Laboratories and builders of small vacuum systems need a turbomolecular pump that takes a chamber from rough vacuum into high vacuum and holds it there for months. The pump hangs by its inlet from the chamber, which also takes the torque if the rotor seizes. It handles air, nitrogen, argon and helium, never corrosive gas, and is vented at every shutdown. Between runs it stands on a bench.

The inlet is an ISO-K 100 flange, the outlet a KF 25 flange to the user's backing pump, and the vent a KF 10 flange. An existing frequency converter gives three-phase 42 V, with 300 W for the run-up and about 70 W afterwards, and holds 50,000 rpm. Its plug enters a 34 mm round recess with one key, takes eight 1.5 mm pins on a 17.5 mm circle, and locks with an M4 screw in the middle. Most sites have still air around the pump and a water supply of 1 l/min at up to 4 bar, on G 1/8 fittings.

A service shop must be able to change the bearings without rewiring the pump. The maker is a precision turning and milling shop. Its thinnest cutter for deep channels is 2 mm, and it can't slit and twist blades.

| Target | Limit |
|---|---|
| Yearly volume | 1,000 |
| Pumping speed, nitrogen | at least 120 l/s |
| Compression, nitrogen | at least 10⁷ |
| Space, with ports, plug socket and closed vent | 230 mm high, 230 mm circle about the inlet's axis |
| Mass | at most 6 kg |
| Bake-out at the inlet flange | 100 °C |
| Running time between bearing changes | at least 12,000 h |
| Broken rotor | all pieces stay inside |

# The design

**Getting 120 l/s through a 100 mm inlet**

The inlet flange and the converter's speed settle the rotor. Blades 100 mm across at 50,000 rpm have a tip speed of π × 0.1 × 833 = 262 m/s, over half the mean speed of a nitrogen molecule. With blade roots at 68 mm, the open ring is 42 cm². At 11.8 l/s per cm² about 500 l/s of nitrogen arrives there, so the first rows must keep 24% of it. An 80 mm rotor of the same proportions has 27 cm² and would have to keep 38%, with slower blades. I stay at 100 mm.

The cutter sets the blade count. In the first row, 54 blades at 42° leave 2.15 mm between them at the root; 60 would leave 1.9 mm, too narrow for a 2 mm tool. The upper rows are steep and long to catch gas. The eight lowest have 28 short blades at 18° to compress it. Eleven moving rows with ten fixed discs between them should give about 136 l/s and 10⁸, both estimates still to be tested.

I mill the rotor from one piece of aluminium 2618, which keeps its strength when warm. Blade roots see ρω²(r₂² − r₁²)/2, about 51 MPa. The open hub, taken as solid out to 76 mm, sees about 95 MPa, against a yield of about 370. The price is milling time, which I expect to be about nine hours a rotor.

**Where the bearings go**

Bearings at both ends would hold the rotor best, but the upper one needs arms across the inlet. Three arms 8 mm wide cover 9% of the blade ring, which takes 136 l/s down to about 124, and they put grease in sight of the chamber. So the rotor overhangs two bearings below it, on the backing-pump side.

The motor could sit between the bearings, but its stator is 56 mm across and would come out, wires and all, at every bearing change. I hang the armature under the lower bearing instead. Shaft, bearings and armature then form a cartridge in a 35.8 mm sleeve, which lifts out upward past the wiring.

The bearings are bought 12 × 24 × 6 spindle bearings with ceramic balls, rated for 75,000 rpm. The upper one fixes the rotor's height. The lower one sits in a sliding carrier, so the shaft can grow. A spring with a rate of about 1.6 N/mm, pressed in by 19 mm, loads the pair with 30 N. Spring and rotor weight together hold the rotor down with about 40 N, and vent gas at 0.11 bar across the hub overcomes that. The carrier therefore meets a stop after 0.1 mm of lift.

A rotor like this passes low critical speeds on the way up. Held rigidly, the sleeve would have nothing to damp them, so it floats on three O-rings and an oil film. It has 0.1 mm of room all round. Tilted hard over, it moves the rotor's top by about 0.4 mm, inside the 0.7 mm tip gap, and the armature's end by about 0.2 mm, inside its 0.4 mm.

The rotor is shrunk onto an 11 mm seat with 0.022 to 0.035 mm of interference. At 120 °C aluminium outgrows the steel by 0.013 mm there. The hub ends in a 16 mm nose, too slender to grow much with speed, so that part stays tight. The tightest fit puts about 190 MPa of hoop stress in the nose, just over half of yield.

**Keeping the blades 1 mm apart**

A one-piece rotor means fixed discs in halves, slid in from the side. That is 20,000 halves a year in three kinds, enough for stamping dies. They are 0.5 mm aluminium 5052, soft enough to lance and bend the vanes. Turned aluminium rings pinch their rims, and each ring nests on the one below, so the stack stands centred before the housing comes down. Ring heights are held to ±0.02 mm, so nine add up to 0.18 mm at worst. With 0.1 mm of lift, 0.2 mm of end play in the sleeve's seat and 0.17 mm of tilt, about 0.35 mm remains of the 1 mm gap, before the sheets' own tolerance and a hot rotor's growth. Both have to go into that sum before release. The top ring is faced to suit the measured stack, and six M4 screws pull the housing down on it.

**No turning seal**

With the motor outside, a seal on an 11 mm shaft would rub dry at 29 m/s. I put the motor inside the vacuum and bring only wires out. The feedthrough has eight Kovar pins brazed into alumina beads: three phases, two for a thermal switch, one earth and two spare. A moulded PBT shell forms the plug's recess. Its 34 mm bore, the pins and the M4 thread match the brief; the buyer must still give the key's place and the pin order. The other joints are FKM O-rings, squeezed by about a quarter where they seal housing, motor housing and feedthrough, and a copper washer under the oil filler's screw.

**Mass and heat**

Housing, base and motor housing weigh about 3 kg in aluminium 6061. In stainless steel they would weigh over 8 kg and break the mass limit alone. They are turned, with the base and housing finished on five axes. Spindle bore and stack seat are cut in one chucking.

All 70 W end as heat. The pump has about 0.08 m² of side; at 10 W/m²K, still air alone would need it 88 K above the room. Water at 1 l/min warms by only 1 K. It runs through two straight 6 mm drillings that meet in a V inside the base. A tapped hole takes an air cooler for sites without water.

**Order of assembly**

The spindle is built on the bench, pushed into the base and held by a plate. The rotor is warmed to 120 °C, pressed on and secured by a left-hand nut. Leads go up through a grommet, the motor housing goes on from below, and the feedthrough is soldered while held out on a turn of slack. Oil is filled under vacuum, and the rotor is balanced on its own spindle. Then come disc halves and rings from below upward, the housing, the vent parts and the feet.

**Against the brief**

- Volume, 1,000 a year: to be tested; milling the rotors alone takes about 9,000 machine hours, more than a year's 8,760, so it needs at least two mills.
- Pumping speed, 120 l/s: to be tested; estimate 136.
- Compression, 10⁷: to be tested; estimate 10⁸.
- Space: met. It is 206 mm high, and the vent clamp's wing nut reaches 102 mm from the axis, a 204 mm circle; both limits are 230.
- Mass: met, at about 5 kg against 6: 3 for the three bodies, 2 for the rest.
- Bake-out at 100 °C: to be tested, with the water on. The rotor must stay under 120 °C.
- 12,000 h between bearing changes: to be tested; I expect 15,000.
- Broken rotor: to be tested. The rotor stores about 6.5 kJ, and at least 6.5 mm of aluminium in two layers surrounds the blades, except at the rings' 2 mm holes, behind which the housing's wall is only 3.75 mm at its thinnest, and at the vent, whose 6 mm bore leaves only a ring's 2.8 mm with such a hole through it. These spots need their own sums.
- Seized rotor: not shown. Its 2.5 N·m·s of spin and the shortest stop give the torque, for which the six M4 screws and the inlet's clamps must be sized.

Some weak spots stay open. The outlet's 24 mm bore narrows to 19.3 mm at its hexagon. Without water or an air cooler, the thermal switch will stop the pump; the cooler has yet to be designed. The shaft's first bending speed is estimated at 66,000 rpm, not far above running speed, and must be confirmed with the bearings' real stiffness. A bearing change leaves the wiring alone but needs the rotor balanced again (the buyer must say if the service shop can), and taking off the motor housing means unsoldering three leads.

design.py (build123d, millimetres) builds the pieces and their assembly, and ends with product, the parts list, where each made piece names the folder of its shop programs. Its other words: bodies: what moves as one, the first standing still; joins: how the copies of a body hold; joints: a tree, each at 0 in the pose drawn; springs: their two ends; order: each copy with the way it comes from, and how far; show: about six seconds of the product at work; yearly: how many are made in a year; spec: the ratings, loads, sizes and flows of such a product; harnesses: wires and cables with their ends, holds and runs, cut to length; fills: oil, gas, sand, potting or vacuum in a vessel, not drawn; tolerances: datums, sizes and fits that matter, by piece. Part 1 of 2:

FILE: design.py
"""In use it hangs by its inlet flange."""
from collections import namedtuple
from math import cos, radians, sin, tan

from build123d import *


# Heights of the main pieces, and of the top above the floor
FOOT_H, MOTOR_H, BASE_H, HOUSING_H, TOP = 3, 43, 53, 106.5, 206
Z_BASE = FOOT_H + MOTOR_H
ROTOR_DEPTH = 22
Z_ROTOR = TOP - ROTOR_DEPTH
BODY_D = 131
EDGE = 0.5
SLIP = 0.06  # play of a spigot in its bore
ROTOR_SHRINK, ARMATURE_PRESS, STATOR_SHRINK = 0.035, 0.02, 0.08  # interference on the shaft, and round the motor
SEAT_BAND, SPACER_BAND = 0.005, 0.02  # how far the shaft's ground seats may lie under size, and a spacer's height either way
Groove = namedtuple("Groove", "z width root")  # z is its middle, root a diameter

# Blade rows, each with the angle of the stator vanes under it. They pump 136 l/s of nitrogen and compress it 1e8 times,
# and every channel takes a cutter of 2. Only the first row is in sight
Stage = namedtuple("Stage", "blades angle height root pitch vane")
UPPER = Stage(blades=54, angle=42, height=3, root=34, pitch=9, vane=35)
MIDDLE = Stage(blades=40, angle=30, height=3, root=34, pitch=8, vane=25)
LOWER = Stage(blades=28, angle=18, height=2.8, root=38, pitch=6.7, vane=14)
STAGES = 2 * [UPPER] + [MIDDLE] + 7 * [LOWER]
ROWS = STAGES + [LOWER]
ROW_TOPS = [-sum(stage.pitch for stage in STAGES[:i]) for i in range(len(ROWS))]
ROTOR_D, DRUM_D, BLADE_T, HUB_BORE, HUB_DEPTH = 100, 58, 0.5, 30, 40
ROW_GAP, TIP_GAP, DRUM_GAP = 1, 0.7, 0.8
PULLER_THREAD, PULLER_PITCH, PULLER_TOP = 24, 1, 10 - HUB_DEPTH  # takes the puller that jacks the rotor off its shaft
PULLER_RELIEF = Groove(1 - HUB_DEPTH, 2, PULLER_THREAD + 0.3)

# Stator stack. Each ring's skirt comes down over a disc's two halves and nests on the neck of the ring below
STACK_D, STACK_BORE = 110, ROTOR_D + 2 * TIP_GAP
NEST_D, NEST_SKIRT, NEST_NECK = 107, 2, 4
SHEET, BEND_R, BEND_K, LANCE = 0.5, 0.5, 0.38, 0.03  # the vanes are lanced, which leaves only the die's clearance round them
DISC_R, DISC_EYE, DISC_SPLIT = NEST_D / 2 - 0.15, DRUM_D / 2 + DRUM_GAP, 0.05
VANE_PITCH, VANE_TIP, VANE_INSET, SPOKE = 8, ROTOR_D / 2 - 0.5, 2, 1  # the disc's whole rim covers the blades' tip gap
VANE_ANGLES = [-87 + VANE_PITCH * i for i in range(22)]
Z_DISCS = [Z_ROTOR + top + ROW_GAP for top in ROW_TOPS[1:]]
# Holes in the open part of each neck return the gas that creeps up behind the rings to the blades
RETURN_HOLE, RETURN_DROP = 2, (NEST_NECK + NEST_SKIRT + SHEET) / 2 - SHEET
VENTED = 8  # the spacer under this disc also lets the vent gas in

# Housing, z = 0 at the sealing face. Turned outlines are (diameter, z[, chamfer]), from below upward
FLANGE_D, FLANGE_T, RECESS_D, RECESS_DEPTH = 130, 12, 102, 4.5  # ISO-K 100
CLAW_IN, CLAW_OUT, CLAW_DEPTH = FLANGE_D - 15, FLANGE_D - 5, 2  # ISO-K claw groove
RIM_GROOVE = Groove(-FLANGE_T / 2, 5, 127.4)  # round, for a collar flange's ring
RIM_GROOVE_R = RIM_GROOVE.width / 2
NECK_D, SKIRT_TOP, NECK_TOP, NECK_CONE = 117.5, -69.5, -22.5, 1.5
SCREEN_D, SCREEN_SEAT, THROAT_D, SHOULDER = 100, -11, 99, -14.5  # the inlet screen is an accessory; its seat stays empty
WAIST = [(BODY_D, SKIRT_TOP, 0.8), (NECK_D, SKIRT_TOP), (NECK_D, NECK_TOP), (CLAW_IN, NECK_TOP + NECK_CONE),
         (CLAW_IN, -FLANGE_T), (FLANGE_D, -FLANGE_T, 0.3)]
HOUSING = ([(BODY_D, -HOUSING_H, 0.3), *WAIST, (FLANGE_D, 0, 0.3)],
           [(STACK_D + 3, -HOUSING_H), (STACK_D, 3.5 - HOUSING_H), (STACK_D, SHOULDER), (THROAT_D, SHOULDER),
            (THROAT_D, SCREEN_SEAT), (SCREEN_D, SCREEN_SEAT), (SCREEN_D, -RECESS_DEPTH), (RECESS_D, -RECESS_DEPTH),
            (RECESS_D, 0, 0.3)])
HOUSING_SCREWS, HOUSING_PCD, HOUSING_SCREW_SEAT, HOUSING_TAP = 6, 121, 4.5, 12.5  # M4
# The top ring is faced to suit the measured stack, so that the skirt clears the base; here it has its middle height
TOP_RING_H, TOP_RING_LIP = TOP + SHOULDER - Z_DISCS[0] - SHEET, Z_ROTOR + ROW_GAP - Z_DISCS[0] - SHEET
SKIRT_BORE = [(NEST_D, -NEST_SKIRT, 0.3), (NEST_D, 0), (STACK_BORE, 0)]
TOP_RING = ([(STACK_D - SLIP, -NEST_SKIRT, 0.3), (STACK_D - SLIP, TOP_RING_H, EDGE)],
            [*SKIRT_BORE, (STACK_BORE, TOP_RING_LIP), (THROAT_D, TOP_RING_LIP), (THROAT_D, TOP_RING_H, 0.3)])

# Screwed-in ports, z = 0 under the collar; "seat" is the collar's radius on the pump, "key" the hexagon in the threaded end.
# Their threads, and their places at the back
Port = namedtuple("Port", "flange recess neck bore key pilot collar collar_h length thread pitch screwed tapped cord gland seat angle z")
OUTLET = Port(flange=40, recess=26.2, neck=28, bore=24, key=19, pilot=19.3, collar=38, collar_h=7, length=26,  # KF 25
              thread=30, pitch=1.5, screwed=11, tapped=15, cord=2, gland=35.2, seat=60, angle=90, z=Z_BASE + BASE_H / 2)
VENT = Port(flange=30, recess=12.2, neck=14, bore=6, key=5, pilot=5.1, collar=18, collar_h=3, length=19,  # KF 10
            thread=10, pitch=1, screwed=9, tapped=13.5, cord=1.5, gland=14, seat=64.5, angle=70,
            z=Z_DISCS[VENTED - 1] - RETURN_DROP)
KF_RIM, KF_DEPTH, KF_TAPER, KF_WEB = 3, 2.5, tan(radians(15)), 3.9
SPOT_PLAY = 0.5  # round a collar in its spot face
SQUEEZED = 0.75  # what is left of an O-ring's cord
CLAMP_D, CLAMP_BORE, CLAMP_W, CLAMP_HINGE, CLAMP_BOLT, CLAMP_LUG = 44, 22, 16, 25, 27, 12

# Spindle, with its heights above the floor. It is exchanged as a unit, and its shaft's first bending speed is over 65,000 rpm
BEARING_BORE, BEARING_D, BEARING_W = 12, 24, 6  # 71901
Z_SLEEVE, SLEEVE_H, SLEEVE_FLOAT, BEARING_FLOAT = 43, 60, 0.2, 1
Z_LOWER_BEARING, Z_UPPER_BEARING = Z_SLEEVE + BEARING_FLOAT, 91
SLEEVE_D, SPINDLE_BORE, WEB_BORE, WEB_T = 35.8, 36, 21, 3  # in a knock the sleeve meets its bore before blades or armature touch
RING_THREAD, RING_PITCH, RING_H, RING_HOLES, RING_HOLE_DEPTH = 28, 1, 5.5, 22, 3
RING_GAP = 0.25  # round the rotor's nose: a gap seal over the bearings
DAMPER_CORD = 3
SLEEVE_GROOVES = [Groove(z, 4, SPINDLE_BORE - 2 * SQUEEZED * DAMPER_CORD) for z in (8, 35, 49)]
WEB_TOP = Z_UPPER_BEARING - Z_SLEEVE
RING_SEAT = WEB_TOP + BEARING_W
RING_RELIEF = Groove(RING_SEAT + 0.5, 2, RING_THREAD + 0.3)
CARRIER_BORE, SPRING_POCKET = 28, 25
LIFT = 0.1  # when vent gas or a knock lifts the rotor, the carrier's rim meets the sleeve's web; it is ground to suit
CARRIER_H = Z_UPPER_BEARING - WEB_T - LIFT - Z_LOWER_BEARING
CARRIER_D, CARRIER_SEAT = CARRIER_BORE - 0.01, BEARING_D - 0.003  # it slides on a film of the bearings' grease
# A pin in the carrier's slot keeps it from turning; the empty hole opposite vents the room between the upper two O-rings
GUIDE_D, GUIDE_L, GUIDE_R, GUIDE_Z, SLOT_W, SLOT_DEPTH = 2, 5, 12.7, 40.5, 2.5, 7
SPRING_D, SPRING_WIRE, SPRING_COILS, SPRING_FREE = 24.5, 1.8, 5, 54  # 30 N of preload
SPRING_SEAT = BEARING_W + WEB_T
Z_SPRING = Z_LOWER_BEARING + SPRING_SEAT
SPRING_FITTED = Z_UPPER_BEARING - WEB_T - Z_SPRING
SEAT_D, SEAT_L, SHANK_D, SHAFT_D, HUB_NOSE_D = 11, 20, 10.9, 16, 16  # the rotor is tight only on the seat, and clears the shank above it
JOURNAL_D, COLLAR_BORE = BEARING_BORE + 0.002, SEAT_D + 0.04
ROTOR_SEAT_D, ARMATURE_SEAT_D = SEAT_D + ROTOR_SHRINK, SEAT_D + ARMATURE_PRESS
NUT_D, NUT_H, NUT_THREAD, NUT_PITCH, NUT_HOLES, SPANNER_HOLE = 18, 9, 8, 1, 13.5, 2.5  # left-hand: drive and drag tighten it
Z_NUT, Z_SHAFT_END = Z_ROTOR - HUB_DEPTH, 10
RETAINER_D, RETAINER_BORE, RETAINER_T, RETAINER_PCD, RETAINER_START, RETAINER_TAP = 52, 30, 2, 44, 30, 7.5

# Motor
STATOR_D, STATOR_BORE, CORE_H, WINDING_H, WINDING_D, Z_CORE = 56, 24, 15, 6, 49, 14
AIR_GAP, CAGE_RING_H = 0.4, 3
Z_COLLAR, Z_WINDING = Z_CORE + CORE_H + CAGE_RING_H, Z_CORE + CORE_H + WINDING_H
SWITCH_R, SWITCH_D, SWITCH_H = 19.5, 8, 2.5

# Motor housing
MOTOR_D, REGISTER_D, REGISTER_H, MOTOR_FLOOR = 100, 66, 7, 4
COOLING_GROOVES = [Groove(z, 4, 94) for z in (22, 30)]
SMALL_HOLES = [(292.5, 11, MOTOR_D / 2, 2.5), (254, 21.5, 47, 1.5), (271, 21.5, 47, 1.5)]  # angle, z, radius, d
SMALL_HOLE_DEPTH = 4
MOTOR_PCD, MOTOR_SCREW_START, MOTOR_SCREW_SEAT, MOTOR_TAP, FOOT_PCD = 78, 60, 8, 12, 86  # three M5
PLATE_FROM, PLATE_ARC, PLATE_H, PLATE_T, Z_PLATE = -49, 68, 17, 0.5, 5

# Base
STACK_SEAT, BOSS_TOP, LIP_TOP, LIP_BORE = Z_DISCS[-1] - Z_BASE, Z_SLEEVE + SLEEVE_H + SLEEVE_FLOAT - Z_BASE, Z_SLEEVE - Z_BASE, 24
CHANNEL_D, CHANNEL_FLOOR, DOWNTAKE_D, DOWNTAKE_R = 100, 46, 22, 38
CROSS_BORE_END, DRILLING_R, DRILLING_DEPTH = 21.5, 26, 30
BLEED_AT, BLEED_D = (9.5, 25), 3  # the motor room's bleed enters the outlet above its floor
HOUSING_CORD, MOTOR_CORD = 2.5, 2
HOUSING_GLAND = Groove(BASE_H + 7, 3.4, STACK_D - 2 * SQUEEZED * HOUSING_CORD)
MOTOR_GLAND = Groove(-3.7, 2.7, REGISTER_D - 2 * SQUEEZED * MOTOR_CORD)
COOLER_ANGLE, COOLER_Z, COOLER_TAP = 246.3, 8, 8  # M5, for an air cooler
FILL_ANGLE, FILL_Z, FILL_SEAT, FILL_RECESS, FILL_TAP = 150, 14, 59.5, 9, 9  # M4
OIL_ML = 1.2  # round the sleeve between its lower two O-rings: it damps, and takes the bearings' heat to the base
FILL_RELIEF = [(SPINDLE_BORE + wider, FILL_Z + z) for wider, z in ((0, -4.5), (1.6, -2), (1.6, 2), (0, 4.5))]  # spares the passing O-ring
WATER_ANGLE, WATER_Z, WATER_APEX, WATER_SPREAD, WATER_LEG, WATER_D = 30, 14, 28, 22, 36, 6  # 1 l/min of cooling water, in a V of two drillings
WATER_THREAD, WATER_PITCH, WATER_TAP, WATER_SPOT, WATER_SPOT_DEPTH = 9.728, 0.907, 10, 20, 5  # G 1/8, ISO 1179-1

# Connector, z = 0 on the base's flat
FLAT_R, PLUG_Z = 62.7, BASE_H / 2
SHELL_W, SHELL_H, SHELL_CORNER, SHELL_BORE, SHELL_FLOOR, DRAFT = 38, 24, 3, 34, 2, 0.6
SHELL_SCREW, SHELL_TAP, SHELL_PLAY, WASHER_D, WASHER_T = 15, 12, 0.15, 8, 0.5
SHELL_SCREWS = [(-SHELL_SCREW, SHELL_SCREW), (SHELL_SCREW, -SHELL_SCREW)]
PINS, PIN_PCD, PIN_D, PIN_H, PIN_TAIL, BEAD_D, BEAD_H = 8, 17.5, 1.5, 17, 4, 4.5, 5
BUSH_D, BUSH_H, BUSH_TAP = 6.5, 18, 9  # M4, for the plug's screw
KEY_W, KEY_PROUD, KEY_H = 3, 1.5, 20  # lets the plug in one way only
FEED_FACE = 26  # the feedthrough's face, in the shell's floor
FEED_FLAT = 11.5  # keys that face to the shell
FEED_D, FEED_T, FEED_CORD, FEED_LEAD, WIRE_ROOM, BRAZE_GAP = 30, 7, 2, 1.6, 25, 0.05
FEED_GLAND = Groove(-FEED_T / 2, 2.7, FEED_D - 2 * SQUEEZED * FEED_CORD)

# Wiring. The leads rise from the motor room through a grommet into the wire room behind the feedthrough
LEAD_HOLE, GROMMET_RIM, GROMMET_RIM_T = 8, 9.5, 1
GROMMET_D, GROMMET_BORE, GROMMET_SEAT, GROMMET_H, GROMMET_TIP, GRIP_D, GRIP_L = LEAD_HOLE + 0.2, 6, 7, 23, 6.5, 4.5, 4
EARTH_ANGLE, EARTH_R, EARTH_SKEW = 210, 26, 10  # the terminal's barrel lies over the gap round the winding
TAG_D, TAG_T, TAG_L, BARREL_BORE, BARREL_L = 6, 0.8, 11, 1.6, 5  # DIN 46234 3-1
CLIP_ANGLE, CLIP_R, CLIP_REACH, CLIP_BORE, CLIP_W, CLIP_T = 315, 21.5, 5, 2.5, 6, 0.4
WIRING_SCREWS, WIRING_TAP, LOCK_T = [(EARTH_ANGLE, EARTH_R), (CLIP_ANGLE, CLIP_R)], 9, 0.4  # M3
SHRINK_D, SHRINK_BORE, SHRINK_L = 2.4, 1.8, 7
LANE, LEAD_DROP = 1.2, 2  # how far the leads lie off the grommet's axis, and under the base
LOOP_R, LOOP_PITCH = 9.5, 10  # one turn of slack, which lets the feedthrough out by 45 for soldering
# Each pin's net, wire and amps. The phases carry theirs in the run-up; the earth and the spare pins 4 and 5 part them from the switch
PHASES = {1: ("U", "AWG18 PTFE black", 6), 2: ("V", "AWG18 PTFE brown", 6), 3: ("W", "AWG18 PTFE grey", 6)}
SWITCH_PAIR = {6: ("TS1", "AWG24 PTFE white", 0.1), 7: ("TS2", "AWG24 PTFE white", 0.1)}
EARTH_WIRE = {8: ("PE", "AWG18 PTFE green-yellow", 0)}
WIRED_PINS = [*PHASES, *SWITCH_PAIR, *EARTH_WIRE]

# Outlines of the other turned pieces
BASE = ([(REGISTER_D - SLIP, -REGISTER_H, EDGE), (REGISTER_D - SLIP, 0), (BODY_D, 0, EDGE), (BODY_D, BASE_H, 0.3),
         (STACK_D - SLIP, BASE_H), (STACK_D - SLIP, STACK_SEAT - NEST_SKIRT, EDGE), (NEST_D - SLIP, STACK_SEAT - NEST_SKIRT),
         (NEST_D - SLIP, STACK_SEAT, 0.2)],
        [(LIP_BORE, -REGISTER_H), (LIP_BORE, LIP_TOP), (SPINDLE_BORE, LIP_TOP), *FILL_RELIEF, (SPINDLE_BORE, BOSS_TOP - 2),
         (SPINDLE_BORE + 1.6, BOSS_TOP), (STACK_BORE, BOSS_TOP), (STACK_BORE, STACK_SEAT)])
MOTOR_HOUSING = ([(MOTOR_D, 0, EDGE), (MOTOR_D, MOTOR_H, EDGE)],
                 [(0, 0), (0, MOTOR_FLOOR), (STATOR_D - 3, MOTOR_FLOOR), (STATOR_D - 3, Z_CORE - FOOT_H),
                  (STATOR_D - STATOR_SHRINK, Z_CORE - FOOT_H), (STATOR_D - STATOR_SHRINK, MOTOR_H - REGISTER_H - 3, EDGE),
                  (REGISTER_D, MOTOR_H - REGISTER_H - 3), (REGISTER_D, MOTOR_H - 2), (REGISTER_D + 2, MOTOR_H)])
ROTOR_BOTTOM, HUB_NOSE = ROW_TOPS[-1] - LOWER.height, Z_UPPER_BEARING + BEARING_W - Z_ROTOR
ROTOR = ([(HUB_NOSE_D, HUB_NOSE, 0.3), (HUB_NOSE_D, ROTOR_BOTTOM), (DRUM_D, ROTOR_BOTTOM), (DRUM_D, 0)],
         [(SEAT_D, HUB_NOSE, EDGE), (SEAT_D, -HUB_DEPTH), (PULLER_THREAD, -HUB_DEPTH), (PULLER_THREAD, PULLER_TOP),
          (HUB_BORE, PULLER_TOP), (HUB_BORE, 0, EDGE)])
SHAFT_STEPS = [Z_LOWER_BEARING + 0.5, Z_LOWER_BEARING + BEARING_W, Z_UPPER_BEARING, Z_UPPER_BEARING + BEARING_W - 0.5, Z_NUT - 3]
SEAT_TOP, SHAFT_TOP, CENTRE_D = Z_ROTOR + HUB_NOSE + SEAT_L, Z_NUT + NUT_H, 2.5
CENTRE_DEPTH = CENTRE_D / 2 / tan(radians(30))
SHAFT_RELIEFS = [Groove(SHAFT_STEPS[1] - 0.8, 1.6, 11.6), Groove(SHAFT_STEPS[2] + 0.8, 1.6, 11.6), Groove(SHAFT_STEPS[4] + 1, 2, 6.6)]
SHAFT = ([(ARMATURE_SEAT_D, Z_SHAFT_END, EDGE), (ARMATURE_SEAT_D, SHAFT_STEPS[0]), (JOURNAL_D, SHAFT_STEPS[0], 0.1),
          (JOURNAL_D, SHAFT_STEPS[1]), (SHAFT_D, SHAFT_STEPS[1]), (SHAFT_D, SHAFT_STEPS[2]), (JOURNAL_D, SHAFT_STEPS[2]),
          (JOURNAL_D, SHAFT_STEPS[3], 0.1), (ROTOR_SEAT_D, SHAFT_STEPS[3]), (ROTOR_SEAT_D, SEAT_TOP), (SHANK_D, SEAT_TOP + 0.5),
          (SHANK_D, SHAFT_STEPS[4], 0.2), (NUT_THREAD, SHAFT_STEPS[4]), (NUT_THREAD, SHAFT_TOP, 0.7)],
         [(CENTRE_D, Z_SHAFT_END), (0, Z_SHAFT_END + CENTRE_DEPTH), (0, SHAFT_TOP - CENTRE_DEPTH), (CENTRE_D, SHAFT_TOP)])
SLEEVE = ([(SLEEVE_D, 0, 0.8), (SLEEVE_D, SLEEVE_H, 0.8)],
          [(CARRIER_BORE, 0, EDGE), (CARRIER_BORE, WEB_TOP - WEB_T), (WEB_BORE, WEB_TOP - WEB_T), (WEB_BORE, WEB_TOP),
           (BEARING_D, WEB_TOP), (BEARING_D, RING_SEAT), (RING_THREAD, RING_SEAT), (RING_THREAD, SLEEVE_H)])
RING_BORE = HUB_NOSE_D + 2 * RING_GAP
LOCK_RING = ([(RING_THREAD, 0, 0.7), (RING_THREAD, RING_H, 0.7)], [(WEB_BORE, 0), (WEB_BORE, 0.5), (RING_BORE, 0.5), (RING_BORE, RING_H)])
CARRIER = ([(CARRIER_D, 0, 0.2), (CARRIER_D, CARRIER_H, EDGE)],
           [(CARRIER_SEAT, 0, 0.2), (CARRIER_SEAT, BEARING_W), (WEB_BORE, BEARING_W), (WEB_BORE, SPRING_SEAT),
            (SPRING_POCKET, SPRING_SEAT), (SPRING_POCKET, CARRIER_H)])
COLLAR_H = Z_LOWER_BEARING - Z_COLLAR
COLLAR = ([(HUB_NOSE_D, 0, 0.3), (HUB_NOSE_D, COLLAR_H, 0.3)], [(COLLAR_BORE, 0, 0.3), (COLLAR_BORE, COLLAR_H, 0.3)])
NUT = ([(NUT_D, 0, 0.3), (NUT_D, NUT_H, 0.3)], [(NUT_THREAD, 0), (NUT_THREAD, NUT_H)])
FEEDTHROUGH = ([(FEED_D - 0.1, -FEED_T, EDGE), (FEED_D - 0.1, 0, 0.2), (FEED_FACE, 0), (FEED_FACE, SHELL_FLOOR, 0.2), (BUSH_D, SHELL_FLOOR),
                (BUSH_D, BUSH_H, 0.3)], [(0, -FEED_T), (0, BUSH_H - BUSH_TAP), (4, BUSH_H - BUSH_TAP), (4, BUSH_H)])
PIN = ([(PIN_D, -FEED_T - PIN_TAIL), (PIN_D, PIN_H, 0.4)], [(0, -FEED_T - PIN_TAIL), (0, PIN_H)])

UP = (Align.CENTER, Align.CENTER, Align.MIN)
DOWN = (Align.CENTER, Align.CENTER, Align.MAX)


def contours(outline):
    """The outside and the inside of a turned outline as (radius, z) points, with the chamfers cut."""
    outside, inside = outline
    loop = outside + inside[::-1]
    corners = [Vector(d / 2, z) for d, z, *_ in loop]
    cut = []
    for i, (_, _, *size) in enumerate(loop):
        here, neighbours = corners[i], (corners[i - 1], corners[(i + 1) % len(loop)])
        ends = [here + (other - here).normalized() * size[0] for other in neighbours] if size else [here]
        cut.append([(end.X, end.Y) for end in ends])
    return sum(cut[:len(outside)], []), sum(cut[len(outside):], [])[::-1]


def section(outline, grooves=()):
    """Half the section of a turned piece, with the grooves in its outside."""
    outside, inside = contours(outline)
    with BuildSketch(Plane.XZ) as half:
        Polygon(*outside, *inside[::-1], align=None)
        for groove in grooves:
            with Locations((groove.root / 2, groove.z)):
                Rectangle(BODY_D, groove.width, align=(Align.MIN, Align.CENTER), mode=Mode.SUBTRACT)
    return half.sketch


def turned(outline, grooves=()):
    with BuildPart() as piece:
        revolve(section(outline, grooves))
    return piece.part


def radial(angle, radius, z):
    """A place on the pump's side: its z points outward and its y up."""
    return Rot(0, 0, angle) * Pos(radius, 0, z) * Rot(0, 90, 90)


def circle_of(diameter, count, start=0):
    return PolarLocations(diameter / 2, count, start).local_locations


def water_ports():
    """The two spot faces on the base."""
    return [Rot(0, 0, WATER_ANGLE) * Pos(WATER_APEX, 0) * radial(side * WATER_SPREAD, WATER_LEG, WATER_Z) for side in (-1, 1)]


def port_outline(port):
    rim = port.length - KF_RIM
    return ([(port.thread, -port.screwed, 0.7 * port.pitch), (port.thread, 0), (port.collar, 0), (port.collar, port.collar_h, EDGE),
             (port.neck, port.collar_h), (port.neck, rim - (port.flange - port.neck) / 2 * KF_TAPER), (port.flange, rim),
             (port.flange, port.length, 0.2)],
            [(port.pilot, -port.screwed), (port.pilot, 0), (port.bore, 0), (port.bore, port.length - KF_DEPTH),
             (port.recess, port.length - KF_DEPTH), (port.recess, port.length)])


def port_relief(port):
    return Groove(-SQUEEZED * port.cord - port.pitch, 2 * port.pitch, port.thread - 1.4 * port.pitch)


def port_socket(port):
    """What a port takes out of the wall: spot face, O-ring gland and thread."""
    with BuildPart() as socket:
        Cylinder((port.collar + SPOT_PLAY) / 2, BODY_D / 2 - port.seat + 1, align=UP)
        Cylinder(port.gland / 2, SQUEEZED * port.cord, align=DOWN)
        Cylinder(port.thread / 2, port.tapped, align=DOWN)
    return socket.part


def spacer_outline(stage):
    """z = 0 is the face that rests on a disc."""
    top = stage.pitch - SHEET
    return ([(STACK_D - SLIP, -NEST_SKIRT, 0.3), (STACK_D - SLIP, top - NEST_NECK, 0.3), (NEST_D - SLIP, top - NEST_NECK),
             (NEST_D - SLIP, top, 0.2)], [*SKIRT_BORE, (STACK_BORE, top)])


def return_holes(stage):
    return [radial(VENT.angle + turn, NEST_D / 2, stage.pitch - SHEET - RETURN_DROP) for turn in (0, 180)]


def vane_outline(stage, inset=0):
    """The flat vane, from one spoke's edge, on the x axis, to the next spoke and back."""
    ends = stage.root - VANE_INSET + inset, VANE_TIP - inset
    inner, outer = [(x, x * tan(radians(VANE_PITCH)) - SPOKE / cos(radians(VANE_PITCH)) - inset) for x in ends]
    return [(ends[0], 0), inner, outer, (ends[1], 0)]


def bend_allowance(stage):
    return radians(stage.vane) * (BEND_R + BEND_K * SHEET)


def make_housing():
    with BuildPart() as housing:
        revolve(section(HOUSING))
        with Locations((0, 0, RIM_GROOVE.z)):
            Torus(RIM_GROOVE.root / 2 + RIM_GROOVE_R, RIM_GROOVE_R, mode=Mode.SUBTRACT)
        with BuildSketch(Plane.XY.offset(-FLANGE_T)):
            Circle(CLAW_OUT / 2)
            Circle(CLAW_IN / 2, mode=Mode.SUBTRACT)
        extrude(amount=CLAW_DEPTH, mode=Mode.SUBTRACT)
        with Locations((0, 0, -HOUSING_H)), PolarLocations(HOUSING_PCD / 2, HOUSING_SCREWS):
            Cylinder(2, HOUSING_TAP, align=UP, mode=Mode.SUBTRACT)
        with Locations(radial(VENT.angle, VENT.seat, VENT.z - TOP)):
            add(port_socket(VENT), mode=Mode.SUBTRACT)
    return housing.part


def make_base():
    with BuildPart() as base:
        revolve(section(BASE, [HOUSING_GLAND, MOTOR_GLAND]))
        # Fore-vacuum channel, and its way to the outlet
        with BuildSketch(Plane.XY.offset(CHANNEL_FLOOR)):
            Circle(CHANNEL_D / 2)
            Circle(RETAINER_D / 2, mode=Mode.SUBTRACT)
        extrude(amount=BOSS_TOP - CHANNEL_FLOOR, mode=Mode.SUBTRACT)
        with Locations((0, 0, OUTLET.z - Z_BASE)), PolarLocations(DOWNTAKE_R, 1, OUTLET.angle):
            Cylinder(DOWNTAKE_D / 2, BASE_H / 2, align=UP, mode=Mode.SUBTRACT)
        with Locations(radial(OUTLET.angle, OUTLET.seat, OUTLET.z - Z_BASE)):
            add(port_socket(OUTLET), mode=Mode.SUBTRACT)
            Cylinder(OUTLET.bore / 2, OUTLET.seat - CROSS_BORE_END, align=DOWN, mode=Mode.SUBTRACT)
        # Connector flat, feedthrough seat and wire room
        with Locations(radial(270, FLAT_R, PLUG_Z)):
            Box(BODY_D, BODY_D, 5, align=UP, mode=Mode.SUBTRACT)
            Cylinder(FEED_D / 2, FEED_T, align=DOWN, mode=Mode.SUBTRACT)
            Cone(FEED_D / 2, FEED_D / 2 + FEED_LEAD * tan(radians(30)), FEED_LEAD, align=DOWN, mode=Mode.SUBTRACT)
            Cylinder(WIRE_ROOM / 2, FLAT_R - CROSS_BORE_END, align=DOWN, mode=Mode.SUBTRACT)
            with Locations(*SHELL_SCREWS):
                Hole(2, SHELL_TAP)
        # From the motor room: grommet seat, bleed, earth and clip screws
        with Locations(Location((0, -DRILLING_R, -REGISTER_H), (180, 0, 0))):
            CounterBoreHole(LEAD_HOLE / 2, (GROMMET_RIM + SPOT_PLAY) / 2, GROMMET_RIM_T, DRILLING_DEPTH)
        with Locations(Location((*BLEED_AT, -REGISTER_H), (180, 0, 0))):
            CounterSinkHole(BLEED_D / 2, BLEED_D / 2 + EDGE, DRILLING_DEPTH, 90)
        for angle, radius in WIRING_SCREWS:
            with Locations((0, 0, -REGISTER_H)), PolarLocations(radius, 1, angle):
                Cylinder(1.5, WIRING_TAP, align=UP, mode=Mode.SUBTRACT)
        with Locations(*water_ports()):
            Cylinder(WATER_SPOT / 2, WATER_SPOT_DEPTH, align=UP, mode=Mode.SUBTRACT)
            Cylinder(WATER_THREAD / 2, WATER_TAP, align=DOWN, mode=Mode.SUBTRACT)
            Cylinder(WATER_D / 2, WATER_LEG + WATER_D / 2, align=DOWN, mode=Mode.SUBTRACT)
            with Locations((0, 0, -WATER_LEG - WATER_D / 2)):
                Cone(0, WATER_D / 2, 0.3 * WATER_D, align=DOWN, mode=Mode.SUBTRACT)
        with Locations(radial(FILL_ANGLE, FILL_SEAT, FILL_Z)):
            Cylinder(FILL_RECESS / 2, BODY_D / 2 - FILL_SEAT, align=UP, mode=Mode.SUBTRACT)
            Cylinder(2, FILL_TAP, align=DOWN, mode=Mode.SUBTRACT)
            Cylinder(1.65, FILL_SEAT - SPINDLE_BORE / 2 + 1, align=DOWN, mode=Mode.SUBTRACT)
        with Locations(radial(COOLER_ANGLE, BODY_D / 2, COOLER_Z)):
            CounterSinkHole(2.5, 3.5, COOLER_TAP, 90)
        with Locations(Plane.XY.reverse()), PolarLocations(HOUSING_PCD / 2, HOUSING_SCREWS):
            CounterBoreHole(2.25, 3.75, HOUSING_SCREW_SEAT, BASE_H)
        with PolarLocations(MOTOR_PCD / 2, 3, MOTOR_SCREW_START):
            Cylinder(2.5, MOTOR_TAP, align=UP, mode=Mode.SUBTRACT)
        with Locations((0, 0, BOSS_TOP)), PolarLocations(RETAINER_PCD / 2, 3, RETAINER_START):
            Cylinder(1.5, RETAINER_TAP, align=DOWN, mode=Mode.SUBTRACT)
    return base.part


def make_motor_housing():
    with BuildPart() as cup:
        revolve(section(MOTOR_HOUSING, COOLING_GROOVES))
        with PolarLocations(MOTOR_PCD / 2, 3, MOTOR_SCREW_START):
            Cylinder(2.75, MOTOR_H, align=UP, mode=Mode.SUBTRACT)
            Cylinder(5, MOTOR_SCREW_SEAT, align=UP, mode=Mode.SUBTRACT)
        for angle, z, radius, d in SMALL_HOLES:
            with Locations(radial(angle, radius, z)):
                Cylinder(d / 2, SMALL_HOLE_DEPTH, align=DOWN, mode=Mode.SUBTRACT)
    return cup.part


def blade_row(stage):
    """One disc with its blades, z = 0 on top. Their upper edges lead when it turns clockwise."""
    with BuildPart() as blade:  # milled flat plates, not slit and twisted
        with BuildSketch(Plane.YZ.offset(stage.root - 1)), Locations((0, -stage.height / 2)):
            Rectangle(stage.height / sin(radians(stage.angle)), BLADE_T, rotation=-stage.angle)
            Rectangle(ROTOR_D, stage.height, mode=Mode.INTERSECT)  # leaves a land of half the thickness on both edges
        extrude(amount=ROTOR_D / 2)
        Cylinder(ROTOR_D / 2, ROTOR_D, mode=Mode.INTERSECT)
    with BuildPart() as row:
        Cylinder(stage.root, stage.height, align=DOWN)
        Hole(DRUM_D / 2)
        with PolarLocations(0, stage.blades):
            add(blade.part)
    return row.part


def make_rotor():
    rows = {stage: blade_row(stage) for stage in set(ROWS)}
    with BuildPart() as rotor:
        revolve(section(ROTOR))
        with Locations((0, 0, PULLER_RELIEF.z)):
            Cylinder(PULLER_RELIEF.root / 2, PULLER_RELIEF.width, mode=Mode.SUBTRACT)
        add([Pos(0, 0, top) * rows[stage] for stage, top in zip(ROWS, ROW_TOPS)])
    return rotor.part


def make_stator_half(stage):
    _, (inner, inner_w), (outer, outer_w), _ = vane_outline(stage, LANCE)
    bend_axis, allowance = Axis((0, 0, SHEET + BEND_R), (1, 0, 0)), bend_allowance(stage)
    with BuildPart() as vane:  # bent up from a spoke, not twisted between two webs
        with BuildSketch():
            Polygon((inner, 0), (outer, 0), (outer, outer_w - allowance), (inner, inner_w - allowance), align=None)
        extrude(amount=SHEET)
        vane.part = vane.part.rotate(bend_axis, stage.vane)
        with BuildSketch(Plane.XZ), Locations((inner, 0)):
            Rectangle(outer - inner, SHEET, align=Align.MIN)
        revolve(axis=bend_axis, revolution_arc=stage.vane)
    places = [Rot(0, 0, angle) for angle in VANE_ANGLES]
    with BuildPart() as half:
        with BuildSketch():
            Circle(DISC_R)
            Circle(DISC_EYE, mode=Mode.SUBTRACT)
            split(bisect_by=Plane.YZ.offset(DISC_SPLIT))
            with Locations(*places):
                Polygon(*vane_outline(stage)[::-1], align=None, mode=Mode.SUBTRACT)
        extrude(amount=SHEET)
        with Locations(*places):
            add(vane.part)
    return half.part


def make_spacer(stage):
    with BuildPart() as spacer:
        revolve(section(spacer_outline(stage)))
        with Locations(*return_holes(stage)):
            Hole(RETURN_HOLE / 2, NEST_D - STACK_BORE)
    return spacer.part


def make_top_ring():
    return turned(TOP_RING)


def make_shaft():
    return turned(SHAFT, SHAFT_RELIEFS)


def make_spindle_sleeve():
    with BuildPart() as sleeve:
        revolve(section(SLEEVE, SLEEVE_GROOVES))
        with Locations((0, 0, RING_RELIEF.z)):
            Cylinder(RING_RELIEF.root / 2, RING_RELIEF.width, mode=Mode.SUBTRACT)
        with Locations(radial(0, 0, GUIDE_Z)):
            Cylinder(GUIDE_D / 2, SPINDLE_BORE, mode=Mode.SUBTRACT)
    return sleeve.part


def make_lock_ring():
    with BuildPart() as ring:
        revolve(section(LOCK_RING))
        with Locations((0, 0, RING_H)), PolarLocations(RING_HOLES / 2, 2):
            Hole(SPANNER_HOLE / 2, RING_HOLE_DEPTH)
    return ring.part


def make_rotor_nut():
    with BuildPart() as nut:
        revolve(section(NUT))
        with PolarLocations(NUT_HOLES / 2, 2):
            Hole(SPANNER_HOLE / 2)
    return nut.part


def make_bearing_carrier():
    with BuildPart() as carrier:
        revolve(section(CARRIER))
        with Locations((0, 0, CARRIER_H)):
            Box(CARRIER_BORE, SLOT_W, SLOT_DEPTH, align=DOWN, mode=Mode.SUBTRACT)
    return carrier.part


def make_shaft_collar():
    return turned(COLLAR)


def make_preload_spring():
    return tube(SPRING_D, SPRING_D - 2 * SPRING_WIRE, SPRING_FITTED)


def make_retainer():
    with BuildPart() as retainer:
        Cylinder(RETAINER_D / 2, RETAINER_T, align=UP)
        Hole(RETAINER_BORE / 2)
        with PolarLocations(RETAINER_PCD / 2, 3, RETAINER_START):
            Hole(1.7)
    return retainer.part


def make_stub(port):
    with BuildPart() as stub:
        revolve(section(port_outline(port), [port_relief(port)]))
        with BuildSketch():
            RegularPolygon(port.key / 2, 6, major_radius=False)
        extrude(amount=-port.screwed, mode=Mode.SUBTRACT)
    return stub.part


def make_connector_shell():
    with BuildPart() as shell:
        with BuildSketch(Plane.XY.offset(SHELL_H)) as front:
            Rectangle(SHELL_W, SHELL_W)
            chamfer(front.vertices(), SHELL_CORNER)
        extrude(amount=-SHELL_H, taper=DRAFT)
        with BuildSketch(Plane.XY.offset(SHELL_H)):
            Circle(SHELL_BORE / 2)
        extrude(amount=SHELL_FLOOR - SHELL_H, taper=DRAFT, mode=Mode.SUBTRACT)
        fillet(shell.edges().filter_by(GeomType.CIRCLE).sort_by(Axis.Z)[0], 0.8)
        with BuildSketch(), Locations((0, SHELL_BORE / 2 - KEY_PROUD)):
            Rectangle(KEY_W, KEY_PROUD + 1, align=(Align.CENTER, Align.MIN))
        extrude(amount=KEY_H, taper=DRAFT)
        with BuildSketch():
            Circle(FEED_FACE / 2 + SHELL_PLAY)
            split(bisect_by=Plane.XZ.offset(-FEED_FLAT - SHELL_PLAY))
        extrude(amount=SHELL_FLOOR, mode=Mode.SUBTRACT)
        with BuildSketch(Plane.XY.offset(SHELL_H)), Locations(*SHELL_SCREWS):
            Circle(2.5)
        extrude(amount=-SHELL_H, taper=DRAFT, mode=Mode.SUBTRACT)
        with BuildSketch(), Locations(*[(-x, y) for x, y in SHELL_SCREWS]):  # the other corners are cored out
            Circle(2.25)
        extrude(amount=SHELL_H - SHELL_FLOOR, taper=DRAFT, mode=Mode.SUBTRACT)
    return shell.part


def make_feedthrough_disc():
    with BuildPart() as disc:
        revolve(section(FEEDTHROUGH, [FEED_GLAND]))
        with Locations((0, FEED_FLAT)):
            Box(FEED_D, FEED_D, SHELL_FLOOR, align=(Align.CENTER, Align.MIN, Align.MIN), mode=Mode.SUBTRACT)
        with PolarLocations(PIN_PCD / 2, PINS, 180 / PINS):
            Hole(BEAD_D / 2)
    return disc.part


def make_ceramic_bead():
    return tube(BEAD_D - BRAZE_GAP, PIN_D + BRAZE_GAP, BEAD_H)


def make_contact_pin():
    return turned(PIN)


def make_rating_plate():
    with BuildPart() as plate:
        with BuildSketch(Plane.XZ), Locations((MOTOR_D / 2, 0)):
            Rectangle(PLATE_T, PLATE_H, align=Align.MIN)
        revolve(revolution_arc=PLATE_ARC)
    return plate.part


# Bought parts
def tube(outside, bore, height, edge=0):
    return turned(([(outside, 0, edge), (outside, height, edge)] if edge else [(outside, 0), (outside, height)],
                   [(bore, 0), (bore, height)]))


def make_o_ring(bore, cord):
    with BuildPart() as ring:
        Torus((bore + cord) / 2, cord / 2)
    return ring.part


def make_cap_screw(d, length):
    head, key = {4: (7, 3), 5: (8.5, 4)}[d]  # ISO 4762
    with BuildPart() as screw:
        revolve(section(([(d, -length, 0.12 * d), (d, 0), (head, 0), (head, d, 0.1 * d)], [(0, -length), (0, d)])))
        with BuildSketch(Plane.XY.offset(d)):
            RegularPolygon(key / 2, 6, major_radius=False)
        extrude(amount=-0.55 * d, mode=Mode.SUBTRACT)
    return screw.part


def make_vented_screw():  # ISO 7380 M3 x 8, drilled through
    with BuildPart() as screw:
        with BuildSketch(Plane.XZ):
            with BuildLine():
                line = Polyline((1.2, 1.65), (0.4, 1.65), (0.4, -8), (1.15, -8), (1.5, -7.65), (1.5, 0), (2.85, 0), (2.85, 0.25))
                RadiusArc(line @ 0, line @ 1, 3)
            make_face()
        revolve()
        with BuildSketch(Plane.XY.offset(1.65)):
            RegularPolygon(1, 6, major_radius=False)
        extrude(amount=-1.1, mode=Mode.SUBTRACT)
    return screw.part


def make_earth_tag():
    with BuildPart() as tag:
        Cylinder(TAG_D / 2, TAG_T, align=UP)
        Box(3, TAG_L - BARREL_L, TAG_T, align=(Align.CENTER, Align.MAX, Align.MIN))
        Hole(1.6)
        with Locations(BARREL * FLIP):
            add(tube(BARREL_BORE + 2 * TAG_T, BARREL_BORE, BARREL_L))
    return tag.part


def make_lead_clip():
    """A P-clip as screwed shut, with the origin under its screw."""
    with BuildPart() as clip:
        with BuildSketch(Plane.XZ):
            Rectangle(CLIP_REACH, 2 * CLIP_T, align=Align.MIN)
            with Locations((CLIP_REACH, CLIP_BORE / 2 + CLIP_T)):
                Circle(CLIP_BORE / 2 + CLIP_T)
                Circle(CLIP_BORE / 2, mode=Mode.SUBTRACT)
        extrude(amount=CLIP_W / 2, both=True)
        Cylinder(CLIP_W / 2, 2 * CLIP_T, align=UP)
        Hole(1.6)
    return clip.part


def make_grommet():
    """Its cone leads the wires in; its tip grips them, and stands past the edge where the drilling meets the wire room."""
    with BuildPart() as grommet:
        revolve(section(([(GROMMET_RIM, 0), (GROMMET_RIM, GROMMET_RIM_T), (GROMMET_D, GROMMET_RIM_T), (GROMMET_D, GROMMET_SEAT),
                          (GROMMET_TIP, GROMMET_H)],
                         [(GROMMET_BORE, 0), (GROMMET_BORE, GROMMET_SEAT), (GRIP_D, GROMMET_H - GRIP_L), (GRIP_D, GROMMET_H)])))
        fillet(grommet.edges().filter_by(GeomType.CIRCLE).group_by(Axis.Z)[0].sort_by(SortBy.RADIUS)[0], 1.5)
    return grommet.part


def make_shrink_sleeve():
    """As shrunk onto a pin's tail and its wire, without the bulge of the soldered lap"""
    return turned(([(SHRINK_D, 0), (SHRINK_D, SHRINK_L)],
                   [(PIN_D, 0), (PIN_D, PIN_TAIL), (SHRINK_BORE, PIN_TAIL), (SHRINK_BORE, SHRINK_L)]))


def make_foot():
    with BuildPart() as foot:
        Cone(4.2, 5, FOOT_H, align=DOWN)
    return foot.part


def make_motor_stator():
    with BuildPart() as stator:
        add(tube(STATOR_D, STATOR_BORE, CORE_H, EDGE))
        with Locations((0, 0, -WINDING_H)):
            add(tube(WINDING_D, STATOR_BORE + 4, CORE_H + 2 * WINDING_H, 1))
    return stator.part


def make_armature():
    with BuildPart() as armature:
        add(tube(STATOR_BORE - 2 * AIR_GAP, SEAT_D, CORE_H))
        with Locations((0, 0, -CAGE_RING_H)):
            add(tube(STATOR_BORE - 2, SEAT_D, CORE_H + 2 * CAGE_RING_H))
    return armature.part


def make_thermal_switch():
    return tube(SWITCH_D, 0, SWITCH_H, EDGE)


def make_centring_ring():  # KF 10
    lip, web = KF_WEB / 2 + 2, KF_WEB / 2
    return turned(([(12, -lip), (12, -web), (15, -web), (15, web), (12, web), (12, lip)], [(10, -lip), (10, lip)]))


def make_blank():  # KF 10
    back = KF_RIM + (VENT.flange - VENT.neck) / 2 * KF_TAPER
    return turned(([(VENT.flange, 0), (VENT.flange, KF_RIM), (VENT.neck, back)],
                   [(VENT.recess, 0), (VENT.recess, KF_DEPTH), (0, KF_DEPTH), (0, back)]))


def make_clamp_jaw(side):
    """Half of a KF 10/16 clamp. The lower jaw (side -1) is drawn in one with the hinge link and the eye bolt"""
    flank = [(d, KF_RIM + KF_WEB / 2 + (VENT.flange - d) / 2 * KF_TAPER) for d in (CLAMP_BORE, VENT.flange + 4.5)]
    with BuildPart() as jaw:
        with BuildSketch():
            Circle(CLAMP_D / 2)
            with Locations((-CLAMP_HINGE, side * (CLAMP_LUG / 2 + 0.5))):
                Circle(CLAMP_LUG / 2 - 0.5)
            with Locations((-CLAMP_HINGE, 0)):
                Rectangle(CLAMP_HINGE + CLAMP_BOLT + 7, 2 * CLAMP_LUG, align=(Align.MIN, Align.CENTER))
            split(bisect_by=Plane.XZ.offset(-side), keep=Keep.BOTTOM if side > 0 else Keep.TOP)
        extrude(amount=CLAMP_W / 2, both=True)
        Hole(CLAMP_BORE / 2)
        revolve(section(([(d, -z) for d, z in flank] + flank[::-1], [(0, -flank[0][1]), (0, flank[0][1])])), mode=Mode.SUBTRACT)
        if side > 0:
            with Locations((-CLAMP_HINGE - 4, 0), (CLAMP_BOLT + 4, 0)):
                Box(14, CLAMP_D, 5.4, mode=Mode.SUBTRACT)
        else:
            with Locations((-CLAMP_HINGE, 0)):
                Box(5, 2 * CLAMP_LUG - 2, 5)
            with Locations(Location((CLAMP_BOLT, -1, 0), (-90, 0, 0))):
                Cylinder(2.5, CLAMP_LUG + 14, align=UP)
        with Locations(*[(x, side * (CLAMP_LUG / 2 + 0.5)) for x in (-CLAMP_HINGE, CLAMP_BOLT)]):
            Hole(1.5)
    return jaw.part


def make_wing_nut():  # DIN 315 M5
    with BuildPart() as nut:
        with BuildSketch(Plane.XZ):
            Polygon((4, 2.3), (9.5, 6), (12.5, 11.5), (8.5, 13), (3, 6.5), align=None)
            mirror(about=Plane.YZ)
        extrude(amount=1, both=True)
        Cone(5, 4, 6.5, align=UP)
        Hole(2.5)
    return nut.part


PLUG = radial(270, FLAT_R, Z_BASE + PLUG_Z)
OUTLET_SEAT, VENT_SEAT = [radial(port.angle, port.seat, port.z) for port in (OUTLET, VENT)]
VENT_JOINT = VENT_SEAT * Pos(0, 0, VENT.length + KF_WEB / 2)
FILL = radial(FILL_ANGLE, FILL_SEAT, Z_BASE + FILL_Z)
PIN_PLACES = [PLUG * place for place in circle_of(PIN_PCD, PINS, 180 / PINS)]
FLIP = Rot(180, 0, 0)
TAILS = {pin: PIN_PLACES[pin - 1] * Pos(0, 0, -FEED_T) * FLIP for pin in WIRED_PINS}
Z_CEILING = Z_BASE - REGISTER_H  # of the motor room
EARTH = Rot(0, 0, EARTH_ANGLE) * Pos(EARTH_R, 0, Z_CEILING) * Rot(0, 0, EARTH_SKEW) * FLIP
TAG, BARREL = EARTH * Pos(0, 0, LOCK_T), Location((0, -TAG_L, BARREL_BORE / 2 + TAG_T), (90, 0, 0))
CLIP = Rot(0, 0, CLIP_ANGLE) * Pos(CLIP_R, 0, Z_CEILING) * FLIP
GROMMET = Pos(0, -DRILLING_R, Z_CEILING)
Z_SWITCH = Z_CEILING - SWITCH_H  # under the base, between the winding and the lower bearing
WATER = [Pos(0, 0, Z_BASE) * place for place in water_ports()]

def disc_places(stage):
    """Each disc's split lies square to that of the next."""
    return [Location((0, 0, z), (0, 0, 90 * (i % 2) + turn)) for i, z in enumerate(Z_DISCS) if STAGES[i] == stage for turn in (0, 180)]


def spacer_places(stage):
    return [Pos(0, 0, z + SHEET) for i, z in enumerate(Z_DISCS) if STAGES[i] == stage and i > 0]


if __name__ == "__main__":
    half = {stage: make_stator_half(stage) for stage in (UPPER, MIDDLE, LOWER)}
    spacer = {stage: make_spacer(stage) for stage in half}
    inner_ring, outer_ring = tube(15.8, BEARING_BORE, BEARING_W), tube(BEARING_D, 16.4, BEARING_W, 0.3)
    damper, pin, foot, washer = make_o_ring(31, DAMPER_CORD), make_contact_pin(), make_foot(), tube(WASHER_D, 4.3, WASHER_T)
    housing_screw, motor_screw = make_cap_screw(4, 60), make_cap_screw(5, 45)
    vented_screw, shell_screw, bead = make_vented_screw(), make_cap_screw(4, 35), make_ceramic_bead()
    assembly = Compound(children=[
        Pos(0, 0, Z_BASE) * make_base(),  # Base-1
        Pos(0, 0, TOP) * make_housing(),  # Housing-1
        Pos(0, 0, FOOT_H) * make_motor_housing(),  # Motor housing-1
        Pos(0, 0, Z_ROTOR) * make_rotor(),  # Rotor-1
        Pos(0, 0, Z_NUT) * make_rotor_nut(),  # Rotor nut-1
        *[place * half[UPPER] for place in disc_places(UPPER)],  # Upper stator half
        *[place * half[MIDDLE] for place in disc_places(MIDDLE)],  # Middle stator half
        *[place * half[LOWER] for place in disc_places(LOWER)],  # Lower stator half
        *[place * spacer[UPPER] for place in spacer_places(UPPER)],  # Upper spacer
        *[place * spacer[MIDDLE] for place in spacer_places(MIDDLE)],  # Middle spacer
        *[place * spacer[LOWER] for place in spacer_places(LOWER)],  # Lower spacer
        Pos(0, 0, Z_DISCS[0] + SHEET) * make_top_ring(),  # Top ring-1
        Location() * make_shaft(),  # Shaft-1
        Pos(0, 0, Z_SLEEVE) * make_spindle_sleeve(),  # Spindle sleeve-1
        *[Pos(0, 0, z) * inner_ring for z in (Z_UPPER_BEARING, Z_LOWER_BEARING)],  # Bearing inner ring
        *[Pos(0, 0, z) * outer_ring for z in (Z_UPPER_BEARING, Z_LOWER_BEARING)],  # Bearing outer ring
        Pos(0, 0, Z_SLEEVE + RING_SEAT) * make_lock_ring(),  # Lock ring-1
        Pos(0, 0, Z_LOWER_BEARING) * make_bearing_carrier(),  # Bearing carrier-1
        radial(0, GUIDE_R, Z_SLEEVE + GUIDE_Z) * tube(GUIDE_D, 1.2, GUIDE_L),  # Guide pin-1
        Pos(0, 0, Z_SPRING) * make_preload_spring(),  # Preload spring-1
        Pos(0, 0, Z_COLLAR) * make_shaft_collar(),  # Shaft collar-1
        *[Pos(0, 0, Z_SLEEVE + groove.z) * damper for groove in SLEEVE_GROOVES],  # Sleeve O-ring
        Pos(0, 0, Z_BASE + BOSS_TOP) * make_retainer(),  # Retainer-1
        *[Pos(0, 0, Z_BASE + BOSS_TOP + RETAINER_T) * place * vented_screw for place in circle_of(RETAINER_PCD, 3, RETAINER_START)],  # Retainer screw
        Pos(0, 0, Z_CORE) * make_armature(),  # Armature-1
        Pos(0, 0, Z_CORE) * make_motor_stator(),  # Motor stator-1
        Pos(SWITCH_R, 0, Z_SWITCH) * make_thermal_switch(),  # Thermal switch-1
        GROMMET * make_grommet(),  # Grommet-1
        TAG * make_earth_tag(),  # Earth tag-1
        TAG * Pos(0, 0, TAG_T) * vented_screw,  # Earth screw-1
        CLIP * make_lead_clip(),  # Lead clip-1
        CLIP * Pos(0, 0, 2 * CLIP_T + LOCK_T) * vented_screw,  # Clip screw-1
        *[place * tube(6, 3.2, LOCK_T) for place in (EARTH, CLIP * Pos(0, 0, 2 * CLIP_T))],  # Lock washer
        Pos(0, 0, Z_BASE + MOTOR_GLAND.z) * make_o_ring(63, MOTOR_CORD),  # Motor housing O-ring-1
        *[Pos(0, 0, FOOT_H + MOTOR_SCREW_SEAT) * place * FLIP * motor_screw for place in circle_of(MOTOR_PCD, 3, MOTOR_SCREW_START)],  # Motor housing screw
        Pos(0, 0, Z_BASE + HOUSING_GLAND.z) * make_o_ring(106, HOUSING_CORD),  # Housing O-ring-1
        *[Pos(0, 0, Z_BASE + HOUSING_SCREW_SEAT) * place * FLIP * housing_screw for place in circle_of(HOUSING_PCD, HOUSING_SCREWS)],  # Housing screw
        PLUG * make_connector_shell(),  # Connector shell-1
        PLUG * make_feedthrough_disc(),  # Feedthrough disc-1
        *[place * Pos(0, 0, SHELL_FLOOR - BEAD_H) * bead for place in PIN_PLACES],  # Ceramic bead
        *[place * pin for place in PIN_PLACES],  # Contact pin
        *[place * make_shrink_sleeve() for place in TAILS.values()],  # Shrink sleeve
        PLUG * Pos(0, 0, FEED_GLAND.z) * make_o_ring(27, FEED_CORD),  # Feedthrough O-ring-1
        *[PLUG * Pos(x, y, SHELL_H) * washer for x, y in SHELL_SCREWS],  # Connector washer
        *[PLUG * Pos(x, y, SHELL_H + WASHER_T) * shell_screw for x, y in SHELL_SCREWS],  # Connector screw
        OUTLET_SEAT * make_stub(OUTLET),  # Outlet stub-1
        OUTLET_SEAT * Pos(0, 0, -SQUEEZED * OUTLET.cord / 2) * make_o_ring(OUTLET.thread, OUTLET.cord),  # Outlet O-ring-1
        VENT_SEAT * make_stub(VENT),  # Vent stub-1
        VENT_SEAT * Pos(0, 0, -SQUEEZED * VENT.cord / 2) * make_o_ring(VENT.thread, VENT.cord),  # Vent O-ring-1
        VENT_JOINT * make_centring_ring(),  # Centring ring-1
        VENT_JOINT * make_o_ring(15, 5),  # Centring O-ring-1
        VENT_JOINT * Pos(0, 0, KF_WEB / 2) * make_blank(),  # Vent blank-1
        VENT_JOINT * make_clamp_jaw(-1),  # Clamp lower jaw-1
        VENT_JOINT * make_clamp_jaw(1),  # Clamp upper jaw-1
        VENT_JOINT * Location((CLAMP_BOLT, CLAMP_LUG, 0), (-90, 0, 90)) * make_wing_nut(),  # Wing nut-1
        FILL * tube(8, 4.2, 1),  # Sealing washer-1
        FILL * Pos(0, 0, 1) * make_cap_screw(4, 8),  # Fill screw-1
        Location((0, 0, Z_PLATE), (0, 0, PLATE_FROM)) * make_rating_plate(),  # Rating plate-1
        *[Pos(0, 0, FOOT_H) * place * foot for place in circle_of(FOOT_PCD, 3)],  # Foot
    ])


def made(folder, material, finish=None, **more):
    return {"folder": folder, "material": material, "finish": finish or material, **more}


def thread(male, d, pitch, start, end):
    return {"male": male, "d": d, "pitch": pitch, "from": start, "to": end}


def o_ring(size):
    return {"bought": f"ORING {size}", "material": "rubber FKM", "finish": "black rubber"}


def copies(name, count):
    return [f"{name}-{i + 1}" for i in range(count)]


def put(names, way=(0, 0, 1), travel=120):
    return {"put": [names] if isinstance(names, str) else names, "from": list(way), "travel": travel}


def point(place, z=0):
    return list((place * Pos(0, 0, z)).position)


def way_out(place):
    return list(place.z_axis.direction)


def stack_steps():
    """From the bottom up: slide in two stator halves, then lower a ring over the rotor."""
    halves = [name for kind, stage in KINDS.items() for name in copies(f"{kind} stator half", len(disc_places(stage)))]
    ways = [place.x_axis.direction for stage in KINDS.values() for place in disc_places(stage)]
    rings = ["Top ring-1", *[name for kind, stage in KINDS.items() for name in copies(f"{kind} spacer", len(spacer_places(stage)))]]
    return [step for i in reversed(range(len(rings)))
            for step in (put(halves[2 * i], ways[2 * i], 70), put(halves[2 * i + 1], ways[2 * i + 1], 70), put(rings[i]))]


def wire_end(copy, by, place, **more):
    return {"on": copy, "by": by, "at": point(place), "out": way_out(place), **more}


def hold(copy, place, after):
    return {"by": copy, "at": point(place), "along": way_out(place), "after": after}


def service_loop(depth, sweep):
    """Round the wire room's wall toward the feedthrough, from a depth behind the connector's flat."""
    return [point(PLUG * Rot(0, 0, angle) * Pos(LOOP_R, 0), LOOP_PITCH * angle / 360 - depth) for angle in range(0, sweep + 1, 45)]


def harness(name, after, wires, part, holds, way, **cover):
    """The leads of one part. They are threaded bare, and soldered to the pins' tails before the feedthrough goes in."""
    tips = {str(pin): point(TAILS[pin], PIN_TAIL) for pin in wires}
    pins = {"on": f"Contact pin-{list(wires)[len(wires) // 2]}", "by": "solder", "pins": tips,
            "at": [sum(along) / len(tips) for along in zip(*tips.values())], "out": way_out(PLUG * FLIP)}
    return {"name": name, "after": after, "ends": {"part": part, "pins": pins}, "holds": holds,
            "runs": [{"via": ["part", *way, "pins"], "dressed": True, **cover}],
            "wires": [[net, f"pins.{pin}", f"part.{i}", wire, amps] for i, (pin, (net, wire, amps)) in enumerate(wires.items(), 1)]}


MOTOR_LEADS = Location((0, 1 - WINDING_D / 2, Z_WINDING), (20, 0, 0))  # the stator is shrunk in with them under the grommet
SWITCH_LEADS = Pos(SWITCH_R, 0) * radial(290, SWITCH_D / 2, Z_SWITCH + SWITCH_H / 2)
CLIP_EYE = CLIP * Location((CLIP_REACH, 0, CLIP_BORE / 2 + CLIP_T), (-90, 0, 0))
GRIP = GROMMET * Pos(0, 0, GROMMET_H - GRIP_L / 2)
ALUMINIUM, SHEET_ALLOY = "aluminium 6061-T6", "aluminium 5052-H32"
STAINLESS, HARD_STAINLESS = "stainless steel 303", "stainless steel 420"
BELOW = (0, 0, -1)
KINDS = {"Upper": UPPER, "Middle": MIDDLE, "Lower": LOWER}
JOURNALS = [z + BEARING_W / 2 for z in (Z_UPPER_BEARING, Z_LOWER_BEARING)]
RIM_R = (STACK_BORE + NEST_D) / 4  # where the spacers pinch the discs
